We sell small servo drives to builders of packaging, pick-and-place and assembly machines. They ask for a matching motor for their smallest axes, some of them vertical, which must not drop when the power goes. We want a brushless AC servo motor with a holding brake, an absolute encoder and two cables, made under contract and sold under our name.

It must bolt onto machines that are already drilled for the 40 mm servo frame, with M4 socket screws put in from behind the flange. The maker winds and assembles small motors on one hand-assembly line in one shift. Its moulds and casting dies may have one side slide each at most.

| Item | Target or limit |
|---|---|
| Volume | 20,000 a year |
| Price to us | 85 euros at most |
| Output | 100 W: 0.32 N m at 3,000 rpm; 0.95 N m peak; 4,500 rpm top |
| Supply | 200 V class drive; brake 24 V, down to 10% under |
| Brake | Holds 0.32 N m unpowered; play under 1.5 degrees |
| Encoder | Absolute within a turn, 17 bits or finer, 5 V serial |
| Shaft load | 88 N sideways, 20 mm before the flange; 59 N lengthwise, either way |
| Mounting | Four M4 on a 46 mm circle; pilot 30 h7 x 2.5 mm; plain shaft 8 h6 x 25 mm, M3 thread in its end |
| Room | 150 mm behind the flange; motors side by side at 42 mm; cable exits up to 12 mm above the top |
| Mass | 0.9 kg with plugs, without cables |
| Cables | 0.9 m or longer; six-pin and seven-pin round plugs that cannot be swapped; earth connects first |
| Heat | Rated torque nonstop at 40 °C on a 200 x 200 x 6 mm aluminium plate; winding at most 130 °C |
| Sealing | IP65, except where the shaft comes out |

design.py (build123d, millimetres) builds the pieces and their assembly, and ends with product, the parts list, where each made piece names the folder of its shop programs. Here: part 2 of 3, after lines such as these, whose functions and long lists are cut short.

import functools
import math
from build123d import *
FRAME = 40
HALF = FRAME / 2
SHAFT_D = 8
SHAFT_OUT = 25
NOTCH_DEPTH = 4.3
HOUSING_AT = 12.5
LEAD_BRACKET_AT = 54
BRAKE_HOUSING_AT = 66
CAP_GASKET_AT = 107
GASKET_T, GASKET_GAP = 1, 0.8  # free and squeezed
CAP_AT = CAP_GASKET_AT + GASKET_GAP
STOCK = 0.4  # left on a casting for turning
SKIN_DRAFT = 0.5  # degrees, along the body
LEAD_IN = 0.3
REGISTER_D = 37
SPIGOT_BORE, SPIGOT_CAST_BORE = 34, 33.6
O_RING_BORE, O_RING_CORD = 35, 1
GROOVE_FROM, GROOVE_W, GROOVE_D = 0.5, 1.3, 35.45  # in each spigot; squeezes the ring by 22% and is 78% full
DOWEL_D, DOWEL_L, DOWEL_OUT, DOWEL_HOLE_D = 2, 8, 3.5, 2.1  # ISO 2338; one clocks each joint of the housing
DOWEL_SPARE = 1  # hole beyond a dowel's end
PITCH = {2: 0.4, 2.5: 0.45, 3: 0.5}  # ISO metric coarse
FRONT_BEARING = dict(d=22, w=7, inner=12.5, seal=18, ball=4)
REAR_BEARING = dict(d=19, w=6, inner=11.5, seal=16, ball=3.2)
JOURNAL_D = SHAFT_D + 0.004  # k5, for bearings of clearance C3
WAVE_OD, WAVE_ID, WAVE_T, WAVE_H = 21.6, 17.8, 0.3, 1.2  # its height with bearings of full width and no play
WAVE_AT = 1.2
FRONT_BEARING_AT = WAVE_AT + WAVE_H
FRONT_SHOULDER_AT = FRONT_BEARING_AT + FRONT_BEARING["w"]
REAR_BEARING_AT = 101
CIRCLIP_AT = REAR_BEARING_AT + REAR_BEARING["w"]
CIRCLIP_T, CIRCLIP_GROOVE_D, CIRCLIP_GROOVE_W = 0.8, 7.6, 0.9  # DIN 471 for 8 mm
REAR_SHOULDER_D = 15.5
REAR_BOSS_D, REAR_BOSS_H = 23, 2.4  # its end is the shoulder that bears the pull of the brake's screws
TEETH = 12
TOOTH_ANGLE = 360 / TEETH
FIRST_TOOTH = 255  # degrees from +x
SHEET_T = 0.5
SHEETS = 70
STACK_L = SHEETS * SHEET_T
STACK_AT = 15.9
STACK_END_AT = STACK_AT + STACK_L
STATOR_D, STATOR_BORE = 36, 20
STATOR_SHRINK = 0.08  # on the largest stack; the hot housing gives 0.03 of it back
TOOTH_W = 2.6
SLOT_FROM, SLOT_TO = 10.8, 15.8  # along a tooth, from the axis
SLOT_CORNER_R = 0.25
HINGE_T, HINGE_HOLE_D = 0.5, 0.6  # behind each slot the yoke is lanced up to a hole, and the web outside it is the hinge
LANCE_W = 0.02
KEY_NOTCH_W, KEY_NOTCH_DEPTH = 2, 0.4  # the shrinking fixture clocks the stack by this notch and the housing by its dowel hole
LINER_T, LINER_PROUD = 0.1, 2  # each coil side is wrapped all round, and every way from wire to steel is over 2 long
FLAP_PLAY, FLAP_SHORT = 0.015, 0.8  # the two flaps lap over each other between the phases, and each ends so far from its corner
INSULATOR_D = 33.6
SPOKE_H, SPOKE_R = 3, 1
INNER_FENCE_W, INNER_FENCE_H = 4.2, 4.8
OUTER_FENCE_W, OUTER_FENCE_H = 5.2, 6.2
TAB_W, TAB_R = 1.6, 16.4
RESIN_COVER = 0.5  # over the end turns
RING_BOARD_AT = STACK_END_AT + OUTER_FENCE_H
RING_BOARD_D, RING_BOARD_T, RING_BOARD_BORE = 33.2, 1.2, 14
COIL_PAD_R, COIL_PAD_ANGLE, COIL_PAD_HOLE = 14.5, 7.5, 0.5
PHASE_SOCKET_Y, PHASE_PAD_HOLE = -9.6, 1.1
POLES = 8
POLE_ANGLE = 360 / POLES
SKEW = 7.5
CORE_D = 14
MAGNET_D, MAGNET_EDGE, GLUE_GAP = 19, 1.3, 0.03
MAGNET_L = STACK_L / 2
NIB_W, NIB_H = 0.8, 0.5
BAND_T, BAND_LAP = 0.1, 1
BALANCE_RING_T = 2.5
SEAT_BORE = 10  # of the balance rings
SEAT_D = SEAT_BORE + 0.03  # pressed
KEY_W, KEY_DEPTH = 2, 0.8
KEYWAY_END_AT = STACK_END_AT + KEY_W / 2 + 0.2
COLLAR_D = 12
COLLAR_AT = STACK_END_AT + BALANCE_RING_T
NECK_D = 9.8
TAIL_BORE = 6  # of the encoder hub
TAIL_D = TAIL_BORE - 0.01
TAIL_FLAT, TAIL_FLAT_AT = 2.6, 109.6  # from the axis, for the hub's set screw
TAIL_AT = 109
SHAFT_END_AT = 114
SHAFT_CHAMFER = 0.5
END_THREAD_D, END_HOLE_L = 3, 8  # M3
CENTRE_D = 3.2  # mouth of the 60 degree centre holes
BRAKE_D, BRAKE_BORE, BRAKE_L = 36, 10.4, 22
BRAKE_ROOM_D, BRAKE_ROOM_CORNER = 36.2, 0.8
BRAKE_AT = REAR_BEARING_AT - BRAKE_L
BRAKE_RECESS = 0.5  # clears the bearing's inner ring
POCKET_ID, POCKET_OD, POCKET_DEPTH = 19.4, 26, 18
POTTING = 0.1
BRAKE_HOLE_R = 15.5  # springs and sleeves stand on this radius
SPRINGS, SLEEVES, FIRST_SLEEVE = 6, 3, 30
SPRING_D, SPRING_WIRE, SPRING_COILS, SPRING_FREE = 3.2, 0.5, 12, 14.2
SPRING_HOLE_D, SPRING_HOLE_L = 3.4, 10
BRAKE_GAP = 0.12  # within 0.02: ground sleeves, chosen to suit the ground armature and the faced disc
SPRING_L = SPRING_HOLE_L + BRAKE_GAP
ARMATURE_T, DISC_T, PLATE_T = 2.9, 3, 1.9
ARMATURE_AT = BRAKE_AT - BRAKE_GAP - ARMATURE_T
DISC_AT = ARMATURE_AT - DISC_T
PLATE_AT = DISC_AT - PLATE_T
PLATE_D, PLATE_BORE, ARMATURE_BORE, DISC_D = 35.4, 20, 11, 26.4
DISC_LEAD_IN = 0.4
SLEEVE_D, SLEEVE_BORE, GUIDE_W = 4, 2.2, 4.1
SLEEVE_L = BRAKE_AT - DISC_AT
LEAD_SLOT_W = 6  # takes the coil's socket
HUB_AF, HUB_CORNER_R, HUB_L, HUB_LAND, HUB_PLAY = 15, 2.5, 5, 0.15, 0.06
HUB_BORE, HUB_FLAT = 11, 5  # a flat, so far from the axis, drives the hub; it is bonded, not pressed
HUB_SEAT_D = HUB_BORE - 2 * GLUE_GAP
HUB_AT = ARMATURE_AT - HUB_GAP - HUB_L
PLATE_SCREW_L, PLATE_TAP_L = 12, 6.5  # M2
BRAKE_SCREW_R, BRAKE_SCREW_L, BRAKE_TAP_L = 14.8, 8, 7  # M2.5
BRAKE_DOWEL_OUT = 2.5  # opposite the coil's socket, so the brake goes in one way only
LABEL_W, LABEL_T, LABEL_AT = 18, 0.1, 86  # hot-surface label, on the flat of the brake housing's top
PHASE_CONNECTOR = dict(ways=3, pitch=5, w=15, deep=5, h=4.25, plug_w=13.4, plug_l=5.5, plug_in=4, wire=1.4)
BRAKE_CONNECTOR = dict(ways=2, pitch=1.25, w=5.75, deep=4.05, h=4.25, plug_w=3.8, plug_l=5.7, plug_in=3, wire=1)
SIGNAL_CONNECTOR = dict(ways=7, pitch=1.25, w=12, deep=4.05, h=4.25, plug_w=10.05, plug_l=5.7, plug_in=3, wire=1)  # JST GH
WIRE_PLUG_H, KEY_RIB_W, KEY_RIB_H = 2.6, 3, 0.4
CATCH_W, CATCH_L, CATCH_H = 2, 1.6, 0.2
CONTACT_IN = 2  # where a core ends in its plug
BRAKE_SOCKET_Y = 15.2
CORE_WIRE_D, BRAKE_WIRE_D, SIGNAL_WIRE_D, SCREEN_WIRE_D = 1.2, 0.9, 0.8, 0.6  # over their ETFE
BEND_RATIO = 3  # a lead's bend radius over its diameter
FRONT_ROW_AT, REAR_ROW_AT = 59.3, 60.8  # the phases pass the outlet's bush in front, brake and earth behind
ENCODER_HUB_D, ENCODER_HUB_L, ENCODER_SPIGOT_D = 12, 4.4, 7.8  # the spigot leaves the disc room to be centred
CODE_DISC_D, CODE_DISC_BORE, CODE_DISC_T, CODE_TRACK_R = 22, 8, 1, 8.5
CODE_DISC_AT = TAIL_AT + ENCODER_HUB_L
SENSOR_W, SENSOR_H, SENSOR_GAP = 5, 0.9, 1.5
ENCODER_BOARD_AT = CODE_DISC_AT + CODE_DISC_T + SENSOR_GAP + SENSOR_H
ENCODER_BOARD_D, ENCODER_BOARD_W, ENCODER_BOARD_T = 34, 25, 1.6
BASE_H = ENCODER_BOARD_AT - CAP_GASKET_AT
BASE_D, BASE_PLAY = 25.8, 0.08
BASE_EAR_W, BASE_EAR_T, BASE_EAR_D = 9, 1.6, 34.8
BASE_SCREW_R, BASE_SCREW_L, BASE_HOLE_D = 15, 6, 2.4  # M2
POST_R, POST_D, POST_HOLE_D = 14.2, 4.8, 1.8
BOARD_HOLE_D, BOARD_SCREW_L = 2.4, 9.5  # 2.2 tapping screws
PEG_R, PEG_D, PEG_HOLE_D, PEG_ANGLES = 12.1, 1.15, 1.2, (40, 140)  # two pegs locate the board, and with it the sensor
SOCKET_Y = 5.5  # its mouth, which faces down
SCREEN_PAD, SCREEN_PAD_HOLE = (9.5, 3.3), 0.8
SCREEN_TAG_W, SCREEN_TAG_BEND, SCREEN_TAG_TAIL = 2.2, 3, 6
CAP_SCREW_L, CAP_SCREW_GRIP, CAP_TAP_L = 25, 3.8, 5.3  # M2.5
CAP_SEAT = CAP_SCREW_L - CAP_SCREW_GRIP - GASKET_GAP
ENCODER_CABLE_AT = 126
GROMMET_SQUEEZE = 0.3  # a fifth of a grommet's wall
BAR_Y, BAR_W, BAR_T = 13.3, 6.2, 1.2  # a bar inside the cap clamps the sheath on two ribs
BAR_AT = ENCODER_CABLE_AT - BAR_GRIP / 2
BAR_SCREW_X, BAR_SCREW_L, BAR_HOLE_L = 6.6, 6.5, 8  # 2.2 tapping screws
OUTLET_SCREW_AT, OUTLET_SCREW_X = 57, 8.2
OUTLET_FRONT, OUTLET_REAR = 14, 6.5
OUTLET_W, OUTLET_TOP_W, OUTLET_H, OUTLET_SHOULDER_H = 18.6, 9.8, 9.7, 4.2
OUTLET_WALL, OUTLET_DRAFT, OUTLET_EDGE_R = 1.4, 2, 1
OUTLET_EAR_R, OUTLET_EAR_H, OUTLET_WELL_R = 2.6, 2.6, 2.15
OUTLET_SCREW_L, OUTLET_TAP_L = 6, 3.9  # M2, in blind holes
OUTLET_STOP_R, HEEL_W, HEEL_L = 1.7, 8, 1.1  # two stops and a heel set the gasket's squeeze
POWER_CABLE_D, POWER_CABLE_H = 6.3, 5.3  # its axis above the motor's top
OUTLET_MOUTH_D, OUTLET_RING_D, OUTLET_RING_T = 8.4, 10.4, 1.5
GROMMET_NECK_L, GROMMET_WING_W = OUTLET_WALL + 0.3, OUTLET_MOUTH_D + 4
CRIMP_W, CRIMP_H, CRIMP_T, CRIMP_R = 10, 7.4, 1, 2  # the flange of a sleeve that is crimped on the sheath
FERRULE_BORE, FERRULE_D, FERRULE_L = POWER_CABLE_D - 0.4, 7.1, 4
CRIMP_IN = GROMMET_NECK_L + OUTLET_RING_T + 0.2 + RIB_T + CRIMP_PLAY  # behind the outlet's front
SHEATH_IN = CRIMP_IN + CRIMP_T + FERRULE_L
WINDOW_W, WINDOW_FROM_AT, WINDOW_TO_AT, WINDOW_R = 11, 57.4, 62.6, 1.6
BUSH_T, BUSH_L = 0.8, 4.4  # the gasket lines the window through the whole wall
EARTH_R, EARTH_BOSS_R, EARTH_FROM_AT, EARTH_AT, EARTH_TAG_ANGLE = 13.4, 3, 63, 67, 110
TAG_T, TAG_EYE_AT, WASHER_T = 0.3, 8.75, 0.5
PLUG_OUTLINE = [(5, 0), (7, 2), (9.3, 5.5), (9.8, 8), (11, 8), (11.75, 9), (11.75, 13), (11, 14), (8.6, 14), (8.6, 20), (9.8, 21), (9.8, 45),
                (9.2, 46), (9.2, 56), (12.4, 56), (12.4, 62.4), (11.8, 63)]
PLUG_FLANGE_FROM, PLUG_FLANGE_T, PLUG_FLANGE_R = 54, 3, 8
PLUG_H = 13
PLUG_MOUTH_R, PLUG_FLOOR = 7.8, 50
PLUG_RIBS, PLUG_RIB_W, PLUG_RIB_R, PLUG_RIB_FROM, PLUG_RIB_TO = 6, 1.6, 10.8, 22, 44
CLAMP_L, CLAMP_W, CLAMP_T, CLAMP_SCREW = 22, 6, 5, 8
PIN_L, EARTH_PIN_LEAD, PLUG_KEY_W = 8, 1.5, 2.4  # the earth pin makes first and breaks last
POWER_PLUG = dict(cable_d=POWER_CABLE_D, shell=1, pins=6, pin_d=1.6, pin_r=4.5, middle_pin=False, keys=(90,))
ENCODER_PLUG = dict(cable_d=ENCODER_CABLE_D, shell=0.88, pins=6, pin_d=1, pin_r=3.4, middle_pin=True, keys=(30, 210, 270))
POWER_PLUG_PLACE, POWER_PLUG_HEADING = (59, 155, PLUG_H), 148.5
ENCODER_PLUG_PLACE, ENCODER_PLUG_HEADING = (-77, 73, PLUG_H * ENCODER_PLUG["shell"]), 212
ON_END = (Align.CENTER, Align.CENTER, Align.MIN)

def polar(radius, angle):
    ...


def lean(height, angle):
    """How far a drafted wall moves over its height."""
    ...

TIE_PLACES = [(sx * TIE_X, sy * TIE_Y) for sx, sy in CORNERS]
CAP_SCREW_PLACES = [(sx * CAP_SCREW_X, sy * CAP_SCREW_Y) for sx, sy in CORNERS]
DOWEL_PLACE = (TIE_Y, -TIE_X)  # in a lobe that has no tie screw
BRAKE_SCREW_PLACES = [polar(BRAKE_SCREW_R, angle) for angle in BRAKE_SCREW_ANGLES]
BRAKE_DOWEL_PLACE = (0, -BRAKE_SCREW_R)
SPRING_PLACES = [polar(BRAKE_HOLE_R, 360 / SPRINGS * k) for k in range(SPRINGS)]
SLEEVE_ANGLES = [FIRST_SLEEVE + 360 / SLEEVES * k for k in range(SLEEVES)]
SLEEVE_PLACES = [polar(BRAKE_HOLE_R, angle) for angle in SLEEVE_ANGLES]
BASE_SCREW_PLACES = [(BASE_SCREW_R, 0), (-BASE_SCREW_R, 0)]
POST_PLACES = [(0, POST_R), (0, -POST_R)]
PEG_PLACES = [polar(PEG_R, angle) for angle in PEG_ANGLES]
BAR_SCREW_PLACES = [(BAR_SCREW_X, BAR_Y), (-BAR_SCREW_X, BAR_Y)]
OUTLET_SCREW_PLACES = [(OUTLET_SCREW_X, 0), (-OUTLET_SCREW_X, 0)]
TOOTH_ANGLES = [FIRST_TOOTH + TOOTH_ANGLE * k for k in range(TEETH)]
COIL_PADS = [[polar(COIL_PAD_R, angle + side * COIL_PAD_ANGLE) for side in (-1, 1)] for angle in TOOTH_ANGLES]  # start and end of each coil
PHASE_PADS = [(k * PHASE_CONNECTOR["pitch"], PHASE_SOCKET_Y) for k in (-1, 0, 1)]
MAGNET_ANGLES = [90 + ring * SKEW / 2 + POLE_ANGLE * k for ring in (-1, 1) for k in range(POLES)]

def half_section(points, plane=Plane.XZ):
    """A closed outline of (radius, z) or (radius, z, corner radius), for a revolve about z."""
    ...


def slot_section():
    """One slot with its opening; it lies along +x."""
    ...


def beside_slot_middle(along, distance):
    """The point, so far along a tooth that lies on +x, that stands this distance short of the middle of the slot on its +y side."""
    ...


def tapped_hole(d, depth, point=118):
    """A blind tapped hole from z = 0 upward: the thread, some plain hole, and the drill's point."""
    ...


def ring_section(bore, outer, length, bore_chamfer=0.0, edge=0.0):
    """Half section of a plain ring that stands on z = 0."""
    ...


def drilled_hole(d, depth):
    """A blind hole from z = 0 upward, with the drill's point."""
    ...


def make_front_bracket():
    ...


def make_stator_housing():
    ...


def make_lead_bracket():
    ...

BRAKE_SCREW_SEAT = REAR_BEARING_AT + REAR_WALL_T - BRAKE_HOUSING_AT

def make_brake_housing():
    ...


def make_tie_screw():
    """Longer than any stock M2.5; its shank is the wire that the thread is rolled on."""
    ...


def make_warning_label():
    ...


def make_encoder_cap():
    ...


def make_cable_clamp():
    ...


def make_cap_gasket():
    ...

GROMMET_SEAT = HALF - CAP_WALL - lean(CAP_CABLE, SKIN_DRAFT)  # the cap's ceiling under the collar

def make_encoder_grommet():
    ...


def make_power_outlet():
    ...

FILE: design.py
def make_outlet_gasket():
    """The outlet's floor: it covers the housing's seam, and its bush keeps the leads off the window's edges."""
    window, window_l = (0, (WINDOW_FROM_AT + WINDOW_TO_AT) / 2 - OUTLET_SCREW_AT), WINDOW_TO_AT - WINDOW_FROM_AT
    with BuildPart() as gasket:
        with BuildSketch():
            with Locations((0, (OUTLET_REAR - OUTLET_FRONT) / 2)):
                RectangleRounded(OUTLET_W, OUTLET_FRONT + OUTLET_REAR, OUTLET_EDGE_R)
            with Locations((0, GROMMET_NECK_L - OUTLET_FRONT)):  # the grommet's neck and flange close this gap
                Rectangle(OUTLET_MOUTH_D + GROMMET_SQUEEZE, GROMMET_NECK_L, align=(Align.CENTER, Align.MAX), mode=Mode.SUBTRACT)
                Rectangle(GROMMET_WING_W + 0.2, OUTLET_RING_T + 0.1, align=(Align.CENTER, Align.MIN), mode=Mode.SUBTRACT)
            with Locations(*OUTLET_SCREW_PLACES):
                Circle(OUTLET_EAR_R)
                Circle(OUTLET_STOP_R + 0.1, mode=Mode.SUBTRACT)
        extrude(amount=GASKET_T)
        with BuildSketch(), Locations(window):
            RectangleRounded(WINDOW_W, window_l, WINDOW_R)
        extrude(amount=-BUSH_L)
        with BuildSketch(), Locations(window):
            RectangleRounded(WINDOW_W - 2 * BUSH_T, window_l - 2 * BUSH_T, WINDOW_R - BUSH_T)
        extrude(amount=BUSH_L, both=True, mode=Mode.SUBTRACT)
        with BuildSketch(Plane.XZ), Locations((0, -HALF)):  # its front clears the connection board
            Circle(SPIGOT_BORE / 2 - 0.1)
        extrude(amount=OUTLET_SCREW_AT - RING_BOARD_AT - RING_BOARD_T - 0.3, mode=Mode.SUBTRACT)
    return gasket.part


def make_power_grommet():
    """About the cable's axis; z = 0 lies on the outlet's front wall and z runs inward."""
    r = OUTLET_MOUTH_D / 2 + GROMMET_SQUEEZE
    with BuildPart() as grommet:
        with Locations((0, 0, -OUTLET_RING_T)):
            Cylinder(OUTLET_RING_D / 2, OUTLET_RING_T, align=ON_END)
        fillet(grommet.edges().group_by(Axis.Z)[0], 0.6)
        with BuildSketch():  # neck, squeezed between outlet and housing
            Circle(r)
            Rectangle(2 * r, POWER_CABLE_H + GROMMET_SQUEEZE, align=(Align.CENTER, Align.MAX))
        extrude(amount=GROMMET_NECK_L)
        with BuildSketch(Plane.XY.offset(GROMMET_NECK_L)):  # flange, between the outlet's front wall and its first rib
            Circle(OUTLET_MOUTH_D / 2 - 0.05)
            Rectangle(GROMMET_WING_W, POWER_CABLE_H, align=(Align.CENTER, Align.MAX))
        extrude(amount=OUTLET_RING_T)
        Cylinder(POWER_CABLE_D / 2, 12, mode=Mode.SUBTRACT)
    return grommet.part


# ---------------------------------------------------------------- stator

LAMINATION_R = (STATOR_D + STATOR_SHRINK) / 2
HINGE_R = LAMINATION_R - HINGE_T - HINGE_HOLE_D / 2
FIRST_SLOT = FIRST_TOOTH - TOOTH_ANGLE / 2


def lamination_blank():
    """The stator's outline, with its key notch."""
    with BuildSketch() as blank:
        Circle(LAMINATION_R)
        with PolarLocations(LAMINATION_R, 1, start_angle=FIRST_TOOTH):
            RectangleRounded(2 * KEY_NOTCH_DEPTH, KEY_NOTCH_W, SLOT_CORNER_R, mode=Mode.SUBTRACT)
    return blank.sketch


def make_stator_lamination():
    """Twelve teeth on hinges, as closed. One hinge of the stack is slit to open it for winding, and tack welded afterward."""
    with BuildPart() as lamination:
        with BuildSketch():
            add(lamination_blank())
            Circle(STATOR_BORE / 2, mode=Mode.SUBTRACT)
            with PolarLocations(0, TEETH, start_angle=FIRST_SLOT):
                add(slot_section(), mode=Mode.SUBTRACT)
            with PolarLocations(HINGE_R, TEETH, start_angle=FIRST_SLOT):
                Circle(HINGE_HOLE_D / 2, mode=Mode.SUBTRACT)
                Rectangle(HINGE_R - SLOT_TO, LANCE_W, align=(Align.MAX, Align.CENTER), mode=Mode.SUBTRACT)
        extrude(amount=SHEET_T)
    return lamination.part


def liner_path(inset=0.0):
    """The liner's outer face, or with its thickness as inset the inner one: outer flap, shoe, tooth, yoke, inner flap."""
    tip, root, side = SLOT_FROM + inset, SLOT_TO - inset, TOOTH_W / 2 + inset
    outer, inner, skew = FLAP_PLAY + inset, 2 * FLAP_PLAY + LINER_T + inset, inset * math.sin(math.radians(TOOTH_ANGLE / 2))
    return [beside_slot_middle(SLOT_TO - FLAP_SHORT + skew, outer), beside_slot_middle(tip, outer), (tip, side), (root, side),
            beside_slot_middle(root, inner), beside_slot_middle(SLOT_FROM + FLAP_SHORT + skew, inner)]


def make_slot_liner():
    """Round one side of the coil on the tooth that lies along +x; turned over, it serves the other side."""
    faces = []
    for inset in (0, LINER_T):
        first, *folds, last = liner_path(inset)
        faces.append([first, *[(*fold, SLOT_CORNER_R - inset) for fold in folds], last])
    with BuildPart() as liner:
        extrude(half_section(faces[0] + faces[1][::-1], Plane.XY), amount=STACK_L + 2 * LINER_PROUD, dir=(0, 0, 1))
    return liner.part


def make_end_insulator():
    """On one end of the tooth that lies along +x: a rounded bed for the wire between two fences, and a tab that locates the connection board."""
    from_fence = (Align.MIN, Align.CENTER)
    with BuildPart() as insulator:
        with BuildSketch(Plane.YZ.offset(SLOT_FROM)):
            RectangleRounded(TOOTH_W, 2 * SPOKE_H, SPOKE_R)
            Rectangle(TOOTH_W, SPOKE_H, align=(Align.CENTER, Align.MAX), mode=Mode.SUBTRACT)
        extrude(amount=SLOT_TO - SLOT_FROM)
        with BuildSketch():
            Rectangle(SLOT_FROM, INNER_FENCE_W, align=from_fence)
            Circle(STATOR_BORE / 2, mode=Mode.SUBTRACT)
        extrude(amount=INNER_FENCE_H)
        for width, height, outer_r in ((OUTER_FENCE_W, OUTER_FENCE_H, INSULATOR_D / 2), (TAB_W, OUTER_FENCE_H + RING_BOARD_T, TAB_R)):
            with BuildSketch():
                with Locations((SLOT_TO, 0)):
                    Rectangle(outer_r, width, align=from_fence)
                Circle(outer_r, mode=Mode.INTERSECT)
            extrude(amount=height)
    return insulator.part


def make_coil():
    """Round the tooth that lies along +x; z = 0 is the middle of the stack."""
    tip, root, side, under_flaps = SLOT_FROM + LINER_T, SLOT_TO - LINER_T, TOOTH_W / 2 + LINER_T, 2 * (FLAP_PLAY + LINER_T)
    corners = [(tip, side), (root, side), beside_slot_middle(root, under_flaps), beside_slot_middle(tip, under_flaps)]
    with BuildPart() as coil:
        with BuildSketch(Plane.YZ) as bed:
            RectangleRounded(2 * side, STACK_L + 2 * (SPOKE_H + LINER_T), SPOKE_R + LINER_T)
        sweep(half_section([(*corner, SLOT_CORNER_R - LINER_T) for corner in corners], Plane.XY), path=bed.sketch.wire())
    return coil.part


def make_potting():
    """The resin round one end of the winding; it also fills the slots and the gaps between the coils."""
    with BuildPart() as resin:
        revolve(ring_section(STATOR_BORE, INSULATOR_D, OUTER_FENCE_H), Axis.Z)
        with BuildSketch():  # coils and liners
            RegularPolygon(SLOT_TO, TEETH, major_radius=False, rotation=FIRST_SLOT)
            RegularPolygon(SLOT_FROM, TEETH, major_radius=False, rotation=FIRST_SLOT, mode=Mode.SUBTRACT)
        extrude(amount=OUTER_FENCE_H - RESIN_COVER, mode=Mode.SUBTRACT)
        for middle, width, height in ((SLOT_FROM - 1, INNER_FENCE_W, INNER_FENCE_H), (SLOT_TO + 1, OUTER_FENCE_W, OUTER_FENCE_H)):  # fences
            with BuildSketch(), PolarLocations(middle, TEETH, start_angle=FIRST_TOOTH):
                Rectangle(2.1, width)
            extrude(amount=height, mode=Mode.SUBTRACT)
    return resin.part


def make_connection_board():
    with BuildPart() as board:
        with BuildSketch():
            Circle(RING_BOARD_D / 2)
            Circle(RING_BOARD_BORE / 2, mode=Mode.SUBTRACT)
            with PolarLocations(SLOT_TO + 1.85, TEETH, start_angle=FIRST_TOOTH):  # notches for the insulators' tabs
                RectangleRounded(4, TAB_W + 0.5, 0.5, mode=Mode.SUBTRACT)
            with Locations(*[pad for pair in COIL_PADS for pad in pair]):
                Circle(COIL_PAD_HOLE / 2, mode=Mode.SUBTRACT)
            with Locations(*PHASE_PADS):
                Circle(PHASE_PAD_HOLE / 2, mode=Mode.SUBTRACT)
        extrude(amount=RING_BOARD_T)
    return board.part


# ---------------------------------------------------------------- rotor

def shaft_outline():
    """(radius, station) along the finished shaft, from its tip to its tail."""
    out_r, journal_r, seat_r, collar_r, hub_r, neck_r, tail_r = (d / 2 for d in (SHAFT_D, JOURNAL_D, SEAT_D, COLLAR_D, HUB_SEAT_D, NECK_D, TAIL_D))
    c, groove_r, hub_end = LEAD_IN, CIRCLIP_GROOVE_D / 2, HUB_AT + HUB_L
    return [(out_r - SHAFT_CHAMFER, -SHAFT_OUT), (out_r, SHAFT_CHAMFER - SHAFT_OUT), (out_r, WAVE_AT), (journal_r, WAVE_AT), (journal_r, FRONT_SHOULDER_AT),
            (seat_r - c, FRONT_SHOULDER_AT), (seat_r, FRONT_SHOULDER_AT + c), (seat_r, COLLAR_AT), (collar_r, COLLAR_AT), (collar_r, HUB_AT), (hub_r, HUB_AT),
            (hub_r, hub_end - 1), (neck_r, hub_end), (neck_r, REAR_BEARING_AT), (journal_r, REAR_BEARING_AT), (journal_r, CIRCLIP_AT), (groove_r, CIRCLIP_AT),
            (groove_r, CIRCLIP_AT + CIRCLIP_GROOVE_W), (journal_r, CIRCLIP_AT + CIRCLIP_GROOVE_W), (journal_r, TAIL_AT - c), (journal_r - c, TAIL_AT), (tail_r, TAIL_AT),
            (tail_r, SHAFT_END_AT - c), (tail_r - c, SHAFT_END_AT)]


CENTRE_DEPTH = CENTRE_D / 2 / math.tan(math.radians(30))


def make_shaft():
    with BuildPart() as shaft:
        revolve(half_section([(0, CENTRE_DEPTH - SHAFT_OUT), (CENTRE_D / 2, -SHAFT_OUT), *shaft_outline(), (CENTRE_D / 2, SHAFT_END_AT), (0, SHAFT_END_AT - CENTRE_DEPTH)]), Axis.Z)
        with Locations((0, 0, -SHAFT_OUT)):
            add(tapped_hole(END_THREAD_D, END_HOLE_L), mode=Mode.SUBTRACT)
        with BuildSketch(Plane.XZ.offset(KEY_DEPTH - SEAT_D / 2)):  # keyway for the laminations, open toward the front
            with Locations((0, (KEYWAY_END_AT + FRONT_SHOULDER_AT - KEY_W) / 2)):
                SlotOverall(KEYWAY_END_AT - FRONT_SHOULDER_AT + KEY_W, KEY_W, rotation=90)
        extrude(amount=-2, mode=Mode.SUBTRACT)
        for height, start in ((HUB_FLAT, HUB_AT), (TAIL_FLAT, TAIL_FLAT_AT)):  # flats for the brake hub and the encoder hub's set screw
            with Locations((0, height, start)):
                Box(COLLAR_D, 1, HUB_L, align=(Align.CENTER, Align.MIN, Align.MIN), mode=Mode.SUBTRACT)
    return shaft.part


def make_rotor_lamination():
    """Its key stands half the skew off a pole, so the stack's two halves are one stamping, turned over."""
    with BuildPart() as lamination:
        with BuildSketch():
            Circle(CORE_D / 2)
            with PolarLocations(CORE_D / 2, POLES, start_angle=90 + SKEW / 2 + POLE_ANGLE / 2):
                RectangleRounded(2 * NIB_H, NIB_W, 0.25)  # nibs that space the magnets
            Circle(SEAT_D / 2 + GLUE_GAP, mode=Mode.SUBTRACT)
            with Locations((0, SEAT_D / 2 + 0.1)):
                RectangleRounded(KEY_W - 0.1, 2 * KEY_DEPTH, 0.25)
        extrude(amount=SHEET_T)
    return lamination.part


def make_magnet():
    """A crowned arc on the +x side of the core."""
    inner_r = CORE_D / 2 + GLUE_GAP
    corners = [polar(r, POLE_ANGLE / 2 - math.degrees(math.asin((NIB_W / 2 + 0.05) / r))) for r in (inner_r, inner_r + MAGNET_EDGE)]
    (ax, ay), (bx, by) = corners
    with BuildPart() as magnet:
        with BuildSketch():
            with BuildLine():
                ThreePointArc((ax, ay), (inner_r, 0), (ax, -ay))
                Line((ax, -ay), (bx, -by))
                ThreePointArc((bx, -by), (MAGNET_D / 2, 0), (bx, by))
                Line((bx, by), (ax, ay))
            make_face()
        extrude(amount=MAGNET_L, dir=(0, 0, 1))
    return magnet.part


def make_ring(bore, outer, length, bore_chamfer=0.0, edge=0.0):
    with BuildPart() as ring:
        revolve(ring_section(bore, outer, length, bore_chamfer, edge), Axis.Z)
    return ring.part


def make_magnet_band():
    return make_ring(MAGNET_D, MAGNET_D + 2 * BAND_T, STACK_L + 2 * BAND_LAP)


def make_balance_ring():
    return make_ring(SEAT_BORE, MAGNET_D, BALANCE_RING_T, LEAD_IN, 0.2)


# ---------------------------------------------------------------- brake

def brake_pocket(z=0):
    """The coil's pocket and the slot for its socket."""
    with BuildSketch(Plane.XY.offset(z)) as pocket:
        Circle(POCKET_OD / 2)
        Rectangle(LEAD_SLOT_W, BRAKE_D / 2 + 1, align=(Align.CENTER, Align.MIN))
        Circle(POCKET_ID / 2, mode=Mode.SUBTRACT)
    return pocket.sketch


def brake_body_compact(pole_stock=0.0):
    """As pressed and sintered."""
    r, bore_r, recess_r, corner = BRAKE_D / 2, BRAKE_BORE / 2, REAR_SHOULDER_D / 2, BRAKE_ROOM_CORNER
    with BuildPart() as body:
        revolve(half_section([(bore_r, -pole_stock), (r, -pole_stock), (r, BRAKE_L - corner), (r - HUB_LAND, BRAKE_L - corner), (r - HUB_LAND - corner, BRAKE_L),
                              (recess_r, BRAKE_L), (recess_r - 0.3, BRAKE_L - BRAKE_RECESS), (bore_r, BRAKE_L - BRAKE_RECESS)]), Axis.Z)
        extrude(brake_pocket(-1), amount=POCKET_DEPTH + 1, mode=Mode.SUBTRACT)
    return body.part


def make_brake_body():
    with BuildPart() as body:
        add(brake_body_compact())
        with Locations(*SPRING_PLACES):
            Cylinder(SPRING_HOLE_D / 2, SPRING_HOLE_L, align=ON_END, mode=Mode.SUBTRACT)
        with Locations(*SLEEVE_PLACES):
            add(tapped_hole(2, PLATE_TAP_L), mode=Mode.SUBTRACT)
        with Locations(*[Location((x, y, BRAKE_L), (180, 0, 0)) for x, y in BRAKE_SCREW_PLACES]):
            add(tapped_hole(2.5, BRAKE_TAP_L), mode=Mode.SUBTRACT)
        with Locations(Location((*BRAKE_DOWEL_PLACE, BRAKE_L), (180, 0, 0))):
            add(drilled_hole(DOWEL_D, DOWEL_L - BRAKE_DOWEL_OUT + DOWEL_SPARE), mode=Mode.SUBTRACT)
    return body.part


BRAKE_COIL_L = POCKET_DEPTH - 0.5


def make_brake_coil():
    return make_ring(POCKET_ID + 2 * POTTING, POCKET_OD - 2 * POTTING, BRAKE_COIL_L, 0, 0.3)


def make_brake_spring():
    return make_ring(SPRING_D - 2 * SPRING_WIRE, SPRING_D, SPRING_L)


def notched_ring(bore, angles):
    """A brake plate's outline, with a round-ended notch at each angle."""
    with BuildSketch() as plate:
        Circle(PLATE_D / 2)
        with Locations(*[Location(polar(BRAKE_HOLE_R + 2, angle), angle) for angle in angles]):
            SlotCenterToCenter(4, GUIDE_W, mode=Mode.SUBTRACT)
        fillet([v for v in plate.vertices() if abs(Vector(v).length - PLATE_D / 2) < 0.01 and abs(v.Y) > 0.01], 0.8)
        Circle(bore / 2, mode=Mode.SUBTRACT)
    return plate.sketch


def make_armature():
    with BuildPart() as armature:
        extrude(notched_ring(ARMATURE_BORE, [*SLEEVE_ANGLES, 90]), amount=ARMATURE_T)  # three guides and a way for the coil's leads
    return armature.part


def make_brake_plate():
    with BuildPart() as plate:
        extrude(notched_ring(PLATE_BORE, [90]), amount=PLATE_T)
        with Locations(*SLEEVE_PLACES):
            Cylinder(SLEEVE_BORE / 2, PLATE_T, align=ON_END, mode=Mode.SUBTRACT)
    return plate.part


def make_friction_disc(stock=0.0):
    """With stock on its faces and in its hole, it is the pressing."""
    across = HUB_AF + HUB_PLAY - 2 * stock
    with BuildPart() as disc:
        with BuildSketch(Plane.XY.offset(-stock)):
            Circle(DISC_D / 2)
            RectangleRounded(across, across, HUB_CORNER_R - stock, mode=Mode.SUBTRACT)
        extrude(amount=DISC_T + 2 * stock)
        chamfer([edge for face in disc.faces().filter_by(Plane.XY) for edge in face.inner_wires()[0].edges()], DISC_LEAD_IN + 2 * stock)
    return disc.part


def hub_bore_section():
    with BuildSketch() as bore:
        Circle(HUB_BORE / 2)
        with Locations((0, HUB_FLAT + GLUE_GAP)):
            Rectangle(HUB_BORE, 1, align=(Align.CENTER, Align.MIN), mode=Mode.SUBTRACT)
    return bore.sketch


def make_brake_hub():
    with BuildPart() as hub:
        with BuildSketch():  # the chamfers end in a land for the punches' edges, which the disc's lead-in rides over
            RectangleRounded(HUB_AF - 2 * HUB_LAND, HUB_AF - 2 * HUB_LAND, HUB_CORNER_R - HUB_LAND)
        extrude(amount=HUB_L)
        chamfer(hub.edges().group_by(Axis.Z)[0] + hub.edges().group_by(Axis.Z)[-1], LEAD_IN)
        with BuildSketch(Plane.XY.offset(LEAD_IN)):
            RectangleRounded(HUB_AF, HUB_AF, HUB_CORNER_R)
        extrude(amount=HUB_L - 2 * LEAD_IN)
        extrude(hub_bore_section(), amount=HUB_L, mode=Mode.SUBTRACT)
    return hub.part


def make_brake_sleeve():
    return make_ring(SLEEVE_BORE, SLEEVE_D, SLEEVE_L)


# ---------------------------------------------------------------- encoder

def make_encoder_hub():
    r, bore_r, spigot_r, end = ENCODER_HUB_D / 2, TAIL_BORE / 2, ENCODER_SPIGOT_D / 2, ENCODER_HUB_L + CODE_DISC_T
    with BuildPart() as hub:
        revolve(half_section([(bore_r + LEAD_IN, 0), (r - 0.2, 0), (r, 0.2), (r, ENCODER_HUB_L), (spigot_r, ENCODER_HUB_L), (spigot_r, end - 0.2),
                              (spigot_r - 0.2, end), (bore_r, end), (bore_r, LEAD_IN)]), Axis.Z)
        with Locations(Location((0, 0, ENCODER_HUB_L / 2), (-90, 0, 0))):
            Cylinder(2.5 / 2, r, align=ON_END, mode=Mode.SUBTRACT)  # M2.5 for the set screw
    return hub.part


def make_code_disc():
    return make_ring(CODE_DISC_BORE, CODE_DISC_D, CODE_DISC_T)


def make_encoder_base():
    bore_r, slope = (REAR_BOSS_D + BASE_PLAY) / 2, lean(BASE_H, SKIN_DRAFT + 0.2)
    with BuildPart() as base:
        with BuildSketch():  # ears
            Circle(BASE_EAR_D / 2)
            Rectangle(BASE_EAR_D, BASE_EAR_W, mode=Mode.INTERSECT)
            with Locations(*BASE_SCREW_PLACES):
                Circle(BASE_HOLE_D / 2, mode=Mode.SUBTRACT)
        extrude(amount=BASE_EAR_T)
        Cone(BASE_D / 2, BASE_D / 2 - slope, BASE_H, align=ON_END)
        with Locations(*POST_PLACES):
            Cone(POST_D / 2 + slope, POST_D / 2, BASE_H, align=ON_END)
            Cone(POST_HOLE_D / 2 + slope / 2 + 0.04, POST_HOLE_D / 2 - slope / 2, BASE_H, align=ON_END, mode=Mode.SUBTRACT)
        revolve(half_section([(0, 0), (bore_r + LEAD_IN, 0), (bore_r, LEAD_IN), (bore_r, REAR_BOSS_H), (bore_r - slope, BASE_H), (0, BASE_H)]), Axis.Z, mode=Mode.SUBTRACT)
        with Locations(*[(x, y, BASE_H) for x, y in PEG_PLACES]):
            Cylinder(PEG_D / 2, ENCODER_BOARD_T, align=ON_END)
        chamfer(base.edges().group_by(Axis.Z)[-1], 0.2)
    return base.part


def make_encoder_board():
    with BuildPart() as board:
        with BuildSketch():
            Circle(ENCODER_BOARD_D / 2)
            Rectangle(ENCODER_BOARD_W, ENCODER_BOARD_D + 1, mode=Mode.INTERSECT)
            with Locations(*POST_PLACES):
                Circle(BOARD_HOLE_D / 2, mode=Mode.SUBTRACT)
            with Locations(*PEG_PLACES):
                Circle(PEG_HOLE_D / 2, mode=Mode.SUBTRACT)
            with Locations(SCREEN_PAD):
                Circle(SCREEN_PAD_HOLE / 2, mode=Mode.SUBTRACT)
        extrude(amount=ENCODER_BOARD_T)
    return board.part


def make_sensor():
    with BuildPart() as sensor:
        Box(SENSOR_W, SENSOR_W, SENSOR_H, align=ON_END)
        Box(3, 3, 0.1, align=ON_END, mode=Mode.SUBTRACT)  # window over emitter and detectors
    return sensor.part


# ---------------------------------------------------------------- standard parts

def wire_plug_section(connector, play=0.0):
    """Across a plug, with the rib that keys it."""
    with BuildSketch(Plane.XZ) as section:
        Rectangle(connector["plug_w"] + play, WIRE_PLUG_H + play)
        with Locations((0, WIRE_PLUG_H / 2)):
            Rectangle(KEY_RIB_W + play, 2 * KEY_RIB_H + play)
    return section.sketch


def make_board_socket(connector):
    """The middle of its mouth is the origin, and the mouth faces +y."""
    with BuildPart() as socket:
        Box(connector["w"], connector["deep"], connector["h"], align=(Align.CENTER, Align.MAX, Align.CENTER))
        extrude(wire_plug_section(connector, 0.06), amount=connector["plug_in"], mode=Mode.SUBTRACT)
        with Locations((0, -connector["plug_in"])):  # window for the plug's catch
            Box(CATCH_W + 0.2, CATCH_L + 0.1, connector["h"], align=(Align.CENTER, Align.MIN, Align.MIN), mode=Mode.SUBTRACT)
    return socket.part


def make_wire_plug(connector):
    """As it sits in its socket."""
    nose, rib_top = -connector["plug_in"], WIRE_PLUG_H / 2 + KEY_RIB_H
    back = nose + connector["plug_l"]
    with BuildPart() as plug:
        extrude(wire_plug_section(connector), amount=-nose)
        extrude(wire_plug_section(connector), amount=-back)
        extrude(half_section([(nose, rib_top), (nose + CATCH_L, rib_top), (nose + CATCH_L - 0.1, rib_top + CATCH_H)], Plane.YZ), amount=CATCH_W / 2, both=True)
        with Locations(Location((0, back, 0), (90, 0, 0))), GridLocations(connector["pitch"], 0, connector["ways"], 1):
            Cylinder(connector["wire"] / 2, CONTACT_IN, align=ON_END, mode=Mode.SUBTRACT)
    return plug.part


def make_dowel():
    with BuildPart() as dowel:
        Cylinder(DOWEL_D / 2, DOWEL_L, align=ON_END)
        chamfer(dowel.edges().filter_by(GeomType.CIRCLE), 0.2)
    return dowel.part


def make_socket_screw(d, length):
    head_d, key = {2: (3.8, 1.5), 2.5: (4.5, 2)}[d]
    with BuildPart() as screw:
        revolve(half_section([(0, -length), (0.38 * d, -length), (d / 2, 0.12 * d - length), (d / 2, 0), (head_d / 2, 0), (head_d / 2, 0.9 * d), (head_d / 2 - 0.2, d), (0, d)]), Axis.Z)
        with BuildSketch(Plane.XY.offset(d)):
            RegularPolygon(key / 2, 6, major_radius=False)
        extrude(amount=-0.55 * d, mode=Mode.SUBTRACT)
    return screw.part


def make_pan_screw(d, length, point=0.0):
    head_d, head_h = {2: (4, 1.6), 2.2: (4.2, 1.8), 2.5: (5, 2.1)}[d]
    tip = [(0.2, -length), (d / 2, point - length)] if point else [(0.38 * d, -length), (d / 2, 0.12 * d - length)]
    with BuildPart() as screw:
        revolve(half_section([(0, -length), *tip, (d / 2, 0), (head_d / 2, 0), (head_d / 2, head_h, 0.55 * head_h), (0, head_h)]), Axis.Z)
        with BuildSketch(Plane.XY.offset(head_h)):
            Rectangle(d, d / 4)
            Rectangle(d / 4, d)
        extrude(amount=-0.6 * head_h, mode=Mode.SUBTRACT)
    return screw.part


def make_set_screw(d=2.5, length=3):
    with BuildPart() as screw:
        revolve(half_section([(0, -length), (0.38 * d, -length), (d / 2, 0.12 * d - length), (d / 2, 0), (0, 0)]), Axis.Z)
        with BuildSketch():
            RegularPolygon(1.3 / 2, 6, major_radius=False)
        extrude(amount=-1.2, mode=Mode.SUBTRACT)
    return screw.part


def ball_track(bearing, play=0.0):
    """The room that a bearing's balls sweep."""
    with BuildPart() as track:
        with Locations((0, 0, bearing["w"] / 2)):
            Torus((SHAFT_D + bearing["d"]) / 4, bearing["ball"] / 2 + play)
    return track.part


def make_inner_ring(bearing):
    with BuildPart() as ring:
        revolve(ring_section(SHAFT_D, bearing["inner"], bearing["w"], LEAD_IN), Axis.Z)
        add(ball_track(bearing, 0.01), mode=Mode.SUBTRACT)
    return ring.part


def make_outer_ring(bearing):
    """With its balls and its two seals."""
    r, w, seal_r, inner_r, c = bearing["d"] / 2, bearing["w"], bearing["seal"] / 2, bearing["inner"] / 2 + 0.05, LEAD_IN
    with BuildPart() as ring:
        revolve(half_section([(inner_r, c), (seal_r, c), (seal_r, 0), (r - c, 0), (r, c), (r, w - c), (r - c, w), (seal_r, w), (seal_r, w - c), (inner_r, w - c)]), Axis.Z)
        add(ball_track(bearing))
    return ring.part

def make_wave_washer():
    wave = (WAVE_H - WAVE_T) / 2
    rims = [Edge.make_spline([(*polar(d / 2, a), wave + wave * math.cos(math.radians(3 * a))) for a in range(0, 360, 10)], periodic=True) for d in (WAVE_ID, WAVE_OD)]
    with BuildPart() as washer:
        extrude(Face.make_surface_from_curves(*rims), amount=WAVE_T, dir=(0, 0, 1))
    return washer.part


def make_circlip():
    inner, lug, band, gap, wide, hole = CIRCLIP_GROOVE_D / 2, 3.2, 1.5, 1.8, 2.4, 1.2  # DIN 471
    across = (gap + wide) / 2
    with BuildPart() as clip:
        with BuildSketch():
            with Locations((0, 0.2 * band)):
                Circle(inner + 0.8 * band)
            with Locations((-across, -0.6 * inner), (across, -0.6 * inner)):
                Rectangle(wide, inner + lug, align=(Align.CENTER, Align.MAX))
            Circle(inner + lug, mode=Mode.INTERSECT)
            Circle(inner, mode=Mode.SUBTRACT)
            Rectangle(gap, inner + 2 * lug, align=(Align.CENTER, Align.MAX), mode=Mode.SUBTRACT)
            down = math.sqrt((inner + lug - hole) ** 2 - across**2)
            with Locations((-across, -down), (across, -down)):
                Circle(hole / 2, mode=Mode.SUBTRACT)
        extrude(amount=CIRCLIP_T)
    return clip.part


def make_o_ring():
    """Stretched a little on its groove."""
    with BuildPart() as ring:
        Torus((GROOVE_D + REGISTER_D) / 4, O_RING_CORD / 2)
    return ring.part


def make_crimp_sleeve():
    """As crimped into the sheath; its flange stands on z = 0."""
    with BuildPart() as sleeve:
        with BuildSketch():
            RectangleRounded(CRIMP_W, CRIMP_H, CRIMP_R)
        extrude(amount=CRIMP_T)
        Cylinder(FERRULE_D / 2, CRIMP_T + FERRULE_L, align=ON_END)
        Cylinder(FERRULE_BORE / 2, CRIMP_T + FERRULE_L, align=ON_END, mode=Mode.SUBTRACT)
    return sleeve.part


def make_spring_washer():
    return make_ring(2.7, 6, WASHER_T)  # DIN 137, pressed flat


def make_earth_tag():
    with BuildPart() as tag:
        with BuildSketch():
            Circle(2.4)
            with Locations((TAG_EYE_AT / 2, 0)):
                SlotCenterToCenter(TAG_EYE_AT, 2.5)
            Circle(1.35, mode=Mode.SUBTRACT)
            with Locations((TAG_EYE_AT, 0)):
                Circle(0.6, mode=Mode.SUBTRACT)
        extrude(amount=TAG_T)
    return tag.part


def make_screen_tag():
    """A solder tag M2 whose tail is bent up."""
    ring_r, hole_r, wide = 2.1, 1.1, SCREEN_TAG_W
    with BuildPart() as tag:
        with BuildSketch():
            Circle(ring_r)
            Rectangle(wide, SCREEN_TAG_BEND, align=(Align.CENTER, Align.MIN))
            Circle(hole_r, mode=Mode.SUBTRACT)
        extrude(amount=TAG_T)
        with BuildSketch(Plane.XZ.offset(-SCREEN_TAG_BEND)):
            Rectangle(wide, SCREEN_TAG_TAIL, align=(Align.CENTER, Align.MIN))
            with Locations((0, SCREEN_TAG_TAIL - wide / 2)):
                Circle(0.5, mode=Mode.SUBTRACT)
        extrude(amount=-TAG_T)
    return tag.part


def make_plug(cable_d, shell, pins, pin_d, pin_r, middle_pin, keys):
    """Circular plastic connector with back shell and cable clamp; the cable enters at z = 0, and y is up."""
    end, mouth_r = PLUG_OUTLINE[-1][1], shell * PLUG_MOUTH_R
    outline = [(shell * r, z) for r, z in PLUG_OUTLINE]
    with BuildPart() as plug:
        # insert, shell and clamp as one solid
        revolve(half_section([(0, 10), (cable_d / 2, 10), (cable_d / 2, 0), *outline, (mouth_r, end), (mouth_r, PLUG_FLOOR), (0, PLUG_FLOOR)]), Axis.Z)
        with BuildSketch(Plane.XY.offset(PLUG_FLANGE_FROM)):  # flange
            RectangleRounded(2 * shell * PLUG_H, 2 * shell * PLUG_H, shell * PLUG_FLANGE_R)
            Circle(mouth_r, mode=Mode.SUBTRACT)
        extrude(amount=PLUG_FLANGE_T)
        with BuildSketch(Plane.XY.offset(PLUG_RIB_FROM)):  # grip ribs
            with PolarLocations(shell * PLUG_RIB_R - 1, PLUG_RIBS):
                RectangleRounded(2, PLUG_RIB_W, 0.5)
        extrude(amount=PLUG_RIB_TO - PLUG_RIB_FROM)
        with BuildSketch():  # the clamp's two jaws
            RectangleRounded(CLAMP_W, shell * CLAMP_L, 1.5)
            Circle(cable_d / 2, mode=Mode.SUBTRACT)
        extrude(amount=CLAMP_T)
        with Locations(*[Location((0, side * shell * CLAMP_SCREW, CLAMP_T / 2), (0, -90, 0)) for side in (-1, 1)]):
            Cylinder(2.1, CLAMP_W / 2 + 1.5, align=ON_END)  # its screws
        with BuildSketch(Plane.XY.offset(PLUG_FLOOR)), PolarLocations(pin_r, pins):  # pins
            Circle(pin_d / 2)
        extrude(amount=PIN_L)
        with Locations((0 if middle_pin else pin_r, 0, PLUG_FLOOR)):  # the pin for earth or screen
            Cylinder(pin_d / 2, PIN_L + EARTH_PIN_LEAD, align=ON_END)
        with BuildSketch(Plane.XY.offset(PLUG_FLOOR)), Locations(*[Location(polar(mouth_r, angle), angle) for angle in keys]):  # keys, which meet before any pin
            Rectangle(2, PLUG_KEY_W)
        extrude(amount=end - PLUG_FLOOR)
    return plug.part



MOTOR = Location(Plane((0, 0, HALF), x_dir=(0, -1, 0), z_dir=(-1, 0, 0)))
FORWARD, REARWARD, UP, DOWN = [1, 0, 0], [-1, 0, 0], [0, 0, 1], [0, 0, -1]


def at(station, place=(0, 0), turn=0):
    return MOTOR * Location((*place, station), (0, 0, turn))


def turned_over(station, place=(0, 0)):
    """As at(), with the piece's z toward the front."""
    return at(station, place) * Rot(0, 180, 0)


def point(station, place=(0, 0)):
    """A place in the motor's section, in the product's frame."""
    return [round(-station, 3), round(-place[0], 3), round(HALF + place[1], 3)]


def on_top(station, height, x=0):
    """On the motor's top, with the piece's z up and its y toward the rear."""
    return Location((-station, x, FRAME + height), (0, 0, 90))


def lying(place, heading):
    across = polar(1, heading + 90)
    return Location(Plane(place, x_dir=(*across, 0), z_dir=(*polar(1, heading), 0)))


def copies(name, count):
    return [f"{name}-{k + 1}" for k in range(count)]


def cable(d, finish, points):
    """A cable through points on the frame: straight through its first two and its last two, and smooth between."""
    steps = [(Vector(*b) - Vector(*a)).normalized() for a, b in zip(points, points[1:])]
    ways = [steps[0], steps[0], *[a + b for a, b in zip(steps[1:-2], steps[2:-1])], steps[-1], steps[-1]]
    return {"d": d, "finish": finish, "through": [["frame", list(p), [round(v, 3) for v in way.normalized()]] for p, way in zip(points, ways)]}


def lead(d, finish, *corners):
    """A lead from corner to corner, each a (station, x, y), bent round them at its least radius."""
    points = [Vector(point(station, place)) for station, *place in corners]
    ways = [(b - a).normalized() for a, b in zip(points, points[1:])]
    through = [(points[0], ways[0])]
    for corner, before, after in zip(points[1:], ways, ways[1:]):
        reach = lean(BEND_RATIO * d, before.get_angle(after) / 2)
        through += [(corner - before * reach, before), (corner + after * reach, after)]
    through += [(points[-1], ways[-1])]
    return {"d": d, "finish": finish, "through": [["frame", *([round(v, 3) for v in vector] for vector in pair)] for pair in through]}


def contact_depth(connector):
    """How far the cores end inside the mouth of the socket."""
    return connector["plug_in"] - connector["plug_l"] + CONTACT_IN


if __name__ == "__main__":
    stator_lamination, rotor_lamination, magnet = make_stator_lamination(), make_rotor_lamination(), make_magnet()
    slot_liner, end_insulator, coil, potting = make_slot_liner(), make_end_insulator(), make_coil(), make_potting()
    balance_ring, o_ring, dowel, brake_spring, brake_sleeve = make_balance_ring(), make_o_ring(), make_dowel(), make_brake_spring(), make_brake_sleeve()
    tie_screw, cap_screw, brake_screw = make_tie_screw(), make_socket_screw(2.5, CAP_SCREW_L), make_socket_screw(2.5, BRAKE_SCREW_L)
    plate_screw, base_screw, outlet_screw = make_socket_screw(2, PLATE_SCREW_L), make_socket_screw(2, BASE_SCREW_L), make_pan_screw(2, OUTLET_SCREW_L)
    board_screw, clamp_screw = make_pan_screw(2.2, BOARD_SCREW_L, point=1.8), make_pan_screw(2.2, BAR_SCREW_L, point=1.8)
    stack_middle_at, board_top_at, ear_top_at = STACK_AT + MAGNET_L, ENCODER_BOARD_AT + ENCODER_BOARD_T, CAP_GASKET_AT + BASE_EAR_T
    board_face_at, outlet_front_at, cable_y = RING_BOARD_AT + RING_BOARD_T, OUTLET_SCREW_AT - OUTLET_FRONT, HALF + POWER_CABLE_H
    seams = ((HOUSING_AT, 1), (LEAD_BRACKET_AT, -1), (BRAKE_HOUSING_AT, 1))  # each seam, and the way its spigot points
    phase_mouth_at, brake_mouth_at = board_face_at + PHASE_CONNECTOR["deep"], BRAKE_AT + POCKET_DEPTH - BRAKE_CONNECTOR["deep"]
    signal_at = board_top_at + SIGNAL_CONNECTOR["h"] / 2
    phase_seat = at(phase_mouth_at, (0, PHASE_SOCKET_Y)) * Rot(90, 0, 0)
    brake_seat = at(brake_mouth_at, (0, BRAKE_SOCKET_Y)) * Rot(-90, 0, 0)
    signal_seat = at(signal_at, (0, SOCKET_Y), 180)

    assembly = Compound(children=[
        at(0) * make_front_bracket(),  # Front bracket-1
        at(HOUSING_AT) * make_stator_housing(),  # Stator housing-1
        at(LEAD_BRACKET_AT) * make_lead_bracket(),  # Lead bracket-1
        at(BRAKE_HOUSING_AT) * make_brake_housing(),  # Brake housing-1
        at(CAP_AT) * make_encoder_cap(),  # Encoder cap-1
        on_top(LABEL_AT, -lean(LABEL_AT - BRAKE_HOUSING_AT + STOCK, SKIN_DRAFT)) * Rot(-SKIN_DRAFT, 0, 0) * make_warning_label(),  # Warning label-1
        *[at(seam + way * (GROOVE_FROM + GROOVE_W / 2)) * o_ring for seam, way in seams],  # O-ring
        *[at(seam + way * (DOWEL_OUT - DOWEL_L / 2) - DOWEL_L / 2, DOWEL_PLACE) * dowel for seam, way in seams],  # Dowel
        at(REAR_BEARING_AT + BRAKE_DOWEL_OUT - DOWEL_L, BRAKE_DOWEL_PLACE) * dowel,  # Dowel-4
        at(CAP_GASKET_AT) * make_cap_gasket(),  # Cap gasket-1
        *[turned_over(NOTCH_DEPTH, place) * tie_screw for place in TIE_PLACES],  # Tie screw
        *[at(CAP_AT + CAP_SEAT, place) * cap_screw for place in CAP_SCREW_PLACES],  # Cap screw
        on_top(ENCODER_CABLE_AT, GROMMET_SEAT - HALF) * make_encoder_grommet(),  # Encoder grommet-1
        at(BAR_AT - BAR_T, (0, BAR_Y)) * make_cable_clamp(),  # Cable clamp-1
        *[turned_over(BAR_AT - BAR_T, place) * clamp_screw for place in BAR_SCREW_PLACES],  # Clamp screw
        on_top(OUTLET_SCREW_AT, GASKET_GAP) * make_power_outlet(),  # Power outlet-1
        on_top(OUTLET_SCREW_AT, 0) * make_outlet_gasket(),  # Outlet gasket-1
        at(outlet_front_at, (0, cable_y)) * make_power_grommet(),  # Power grommet-1
        at(outlet_front_at + CRIMP_IN, (0, cable_y)) * make_crimp_sleeve(),  # Power cable sleeve-1
        *[on_top(OUTLET_SCREW_AT, GASKET_GAP + OUTLET_EAR_H, x) * outlet_screw for x, _ in OUTLET_SCREW_PLACES],  # Outlet screw
        at(EARTH_AT, (EARTH_R, 0), EARTH_TAG_ANGLE) * make_earth_tag(),  # Earth tag-1
        at(EARTH_AT + TAG_T, (EARTH_R, 0)) * make_spring_washer(),  # Earth washer-1
        at(EARTH_AT + TAG_T + WASHER_T, (EARTH_R, 0)) * make_pan_screw(2.5, 5),  # Earth screw-1
        *[at(STACK_AT + k * SHEET_T) * stator_lamination for k in range(SHEETS)],  # Stator lamination
        *[at(STACK_AT - LINER_PROUD, turn=angle) * slot_liner for angle in TOOTH_ANGLES],  # Slot liner
        *[at(STACK_END_AT + LINER_PROUD, turn=angle) * Rot(180, 0, 0) * slot_liner for angle in TOOTH_ANGLES],  # Slot liner
        *[at(STACK_AT, turn=angle) * Rot(180, 0, 0) * end_insulator for angle in TOOTH_ANGLES],  # End insulator
        *[at(STACK_END_AT, turn=angle) * end_insulator for angle in TOOTH_ANGLES],  # End insulator
        *[at(stack_middle_at, turn=angle) * coil for angle in TOOTH_ANGLES],  # Coil
        turned_over(STACK_AT) * potting,  # Potting-1
        at(STACK_END_AT) * potting,  # Potting-2
        at(RING_BOARD_AT) * make_connection_board(),  # Connection board-1
        phase_seat * make_board_socket(PHASE_CONNECTOR),  # Phase socket-1
        phase_seat * make_wire_plug(PHASE_CONNECTOR),  # Phase plug-1
        at(0) * make_shaft(),  # Shaft-1
        *[turned_over(STACK_AT + (k + 1) * SHEET_T) * rotor_lamination for k in range(SHEETS // 2)],  # Rotor lamination
        *[at(stack_middle_at + k * SHEET_T) * rotor_lamination for k in range(SHEETS // 2)],  # Rotor lamination
        *[at(STACK_AT + k // POLES * MAGNET_L, turn=angle) * magnet for k, angle in enumerate(MAGNET_ANGLES)],  # Magnet
        at(STACK_AT - BAND_LAP) * make_magnet_band(),  # Magnet band-1
        at(STACK_AT - BALANCE_RING_T) * balance_ring,  # Balance ring-1
        at(STACK_END_AT) * balance_ring,  # Balance ring-2
        at(WAVE_AT) * make_wave_washer(),  # Wave washer-1
        at(FRONT_BEARING_AT) * make_inner_ring(FRONT_BEARING),  # Front bearing inner ring-1
        at(FRONT_BEARING_AT) * make_outer_ring(FRONT_BEARING),  # Front bearing outer ring-1
        at(REAR_BEARING_AT) * make_inner_ring(REAR_BEARING),  # Rear bearing inner ring-1
        at(REAR_BEARING_AT) * make_outer_ring(REAR_BEARING),  # Rear bearing outer ring-1
        at(CIRCLIP_AT) * make_circlip(),  # Circlip-1
        at(BRAKE_AT) * make_brake_body(),  # Brake body-1
        at(BRAKE_AT + POCKET_DEPTH - BRAKE_COIL_L) * make_brake_coil(),  # Brake coil-1
        brake_seat * make_board_socket(BRAKE_CONNECTOR),  # Brake socket-1
        brake_seat * make_wire_plug(BRAKE_CONNECTOR),  # Brake plug-1
        *[at(BRAKE_AT - BRAKE_GAP, place) * brake_spring for place in SPRING_PLACES],  # Brake spring
        *[at(DISC_AT, place) * brake_sleeve for place in SLEEVE_PLACES],  # Brake sleeve
        at(ARMATURE_AT) * make_armature(),  # Armature-1
        at(DISC_AT) * make_friction_disc(),  # Friction disc-1
        at(PLATE_AT) * make_brake_plate(),  # Brake plate-1
        at(HUB_AT) * make_brake_hub(),  # Brake hub-1
        *[turned_over(PLATE_AT, place) * plate_screw for place in SLEEVE_PLACES],  # Plate screw
        *[at(BRAKE_HOUSING_AT + BRAKE_SCREW_SEAT, place) * brake_screw for place in BRAKE_SCREW_PLACES],  # Brake screw
        at(TAIL_AT) * make_encoder_hub(),  # Encoder hub-1
        Location(point(TAIL_AT + ENCODER_HUB_L / 2, (0, TAIL_FLAT + 3))) * make_set_screw(),  # Set screw-1
        at(CODE_DISC_AT) * make_code_disc(),  # Code disc-1
        at(CAP_GASKET_AT) * make_encoder_base(),  # Encoder base-1
        at(ear_top_at, BASE_SCREW_PLACES[0]) * make_screen_tag(),  # Screen tag-1
        *[at(ear_top_at + under, place) * base_screw for place, under in zip(BASE_SCREW_PLACES, (TAG_T, 0))],  # Base screw
        at(ENCODER_BOARD_AT) * make_encoder_board(),  # Encoder board-1
        at(ENCODER_BOARD_AT - SENSOR_H, (0, -CODE_TRACK_R)) * make_sensor(),  # Encoder sensor-1
        *[at(board_top_at, place) * board_screw for place in POST_PLACES],  # Board screw
        signal_seat * make_board_socket(SIGNAL_CONNECTOR),  # Board socket-1
        signal_seat * make_wire_plug(SIGNAL_CONNECTOR),  # Wire plug-1
        lying(POWER_PLUG_PLACE, POWER_PLUG_HEADING) * make_plug(**POWER_PLUG),  # Power plug-1
        lying(ENCODER_PLUG_PLACE, ENCODER_PLUG_HEADING) * make_plug(**ENCODER_PLUG),  # Encoder plug-1
    ])

    stator_sheets, rotor_sheets = copies("Stator lamination", SHEETS), copies("Rotor lamination", SHEETS)
    liners, insulators, coils, magnets = copies("Slot liner", 2 * TEETH), copies("End insulator", 2 * TEETH), copies("Coil", TEETH), copies("Magnet", 2 * POLES)
    springs, sleeves = copies("Brake spring", SPRINGS), copies("Brake sleeve", SLEEVES)
    locked = [("Tie screw", 4, "Brake housing-1"), ("Cap screw", 4, "Brake housing-1"), ("Base screw", 2, "Brake housing-1"), ("Outlet screw", 2, "Lead bracket-1"),
              ("Brake screw", 4, "Brake body-1"), ("Plate screw", SLEEVES, "Brake body-1"), ("Set screw", 1, "Encoder hub-1")]

    def put(names, way, travel):
        return {"put": [names] if isinstance(names, str) else names, "from": way, "travel": travel}

    def thread(d, start, end, male=False):
        return {"male": male, "d": d, "pitch": PITCH[d], "from": start, "to": end}

    # The power cable's six cores leave its sheath in two rows, and go down through the gasket's bush
    sheath_at, lower_y, upper_y = outlet_front_at + SHEATH_IN, cable_y - 0.7, cable_y + 0.7
    phase_end_at = phase_mouth_at - contact_depth(PHASE_CONNECTOR)
    over_plug_at = phase_end_at + CONTACT_IN + BEND_RATIO * CORE_WIRE_D
    phase_ways = (  # x in the sheath, x in the bush, and the corners of the way round the shaft
        (1.3, -1, [(FRONT_ROW_AT, -1, 12.4), (62, -9.6, 6), (over_plug_at, -10.6, -4.6)]),
        (0, -2.3, [(FRONT_ROW_AT, -2.3, 13.2), (62, -10.9, 6.8), (66, -12.4, -4.6), (over_plug_at, -6.4, -11.8)]),
        (-1.3, -3.6, [(FRONT_ROW_AT, -3.6, 14), (62, -12.2, 7.6), (66, -13.9, -5), (67.4, -7, -13.4), (over_plug_at, 0, -12.6)]))
    phase_leads = [lead(CORE_WIRE_D, f"{colour} plastic", (sheath_at, start, lower_y), (FRONT_ROW_AT, x, lower_y), *corners, (over_plug_at, *pad), (phase_end_at, *pad))
                   for colour, pad, (start, x, corners) in zip(("red", "white", "black"), PHASE_PADS, phase_ways)]
    eye = tuple(Vector(EARTH_R, 0) + Vector(polar(TAG_EYE_AT, EARTH_TAG_ANGLE)))[:2]
    earth_lead = lead(CORE_WIRE_D, "green plastic", (sheath_at, 1.1, upper_y), (REAR_ROW_AT, 3.2, upper_y), (REAR_ROW_AT, 3.2, 13), (EARTH_FROM_AT, *eye), (EARTH_AT + TAG_T, *eye))
    brake_xs = [side * BRAKE_CONNECTOR["pitch"] / 2 for side in (-1, 1)]
    brake_leads = [lead(BRAKE_WIRE_D, "yellow plastic", (sheath_at, x - 0.7, upper_y), (REAR_ROW_AT, x, upper_y), (REAR_ROW_AT, x, 14.1), (BRAKE_HOUSING_AT, x, 14.1),
                        (PLATE_AT, x, BRAKE_SOCKET_Y), (brake_mouth_at + contact_depth(BRAKE_CONNECTOR), x, BRAKE_SOCKET_Y)) for x in brake_xs]
    coil_ends = [lead(0.33, "copper", (STACK_END_AT + SPOKE_H + 1.2, *pad), (board_face_at, *pad)) for pair in COIL_PADS for pad in pair]
    tails_at = BRAKE_AT + POCKET_DEPTH - 0.6
    brake_coil_ends = [lead(0.2, "copper", (tails_at, x, POCKET_OD / 2 - 0.5), (tails_at, x, BRAKE_SOCKET_Y - BRAKE_CONNECTOR["h"] / 2 + 0.2)) for x in brake_xs]

    # The encoder cable's three pairs and the drain wire of its screen; the board hands the screen on to the housing
    signal_colours = ("red", "black", "blue", "white", "green", "yellow", "grey")
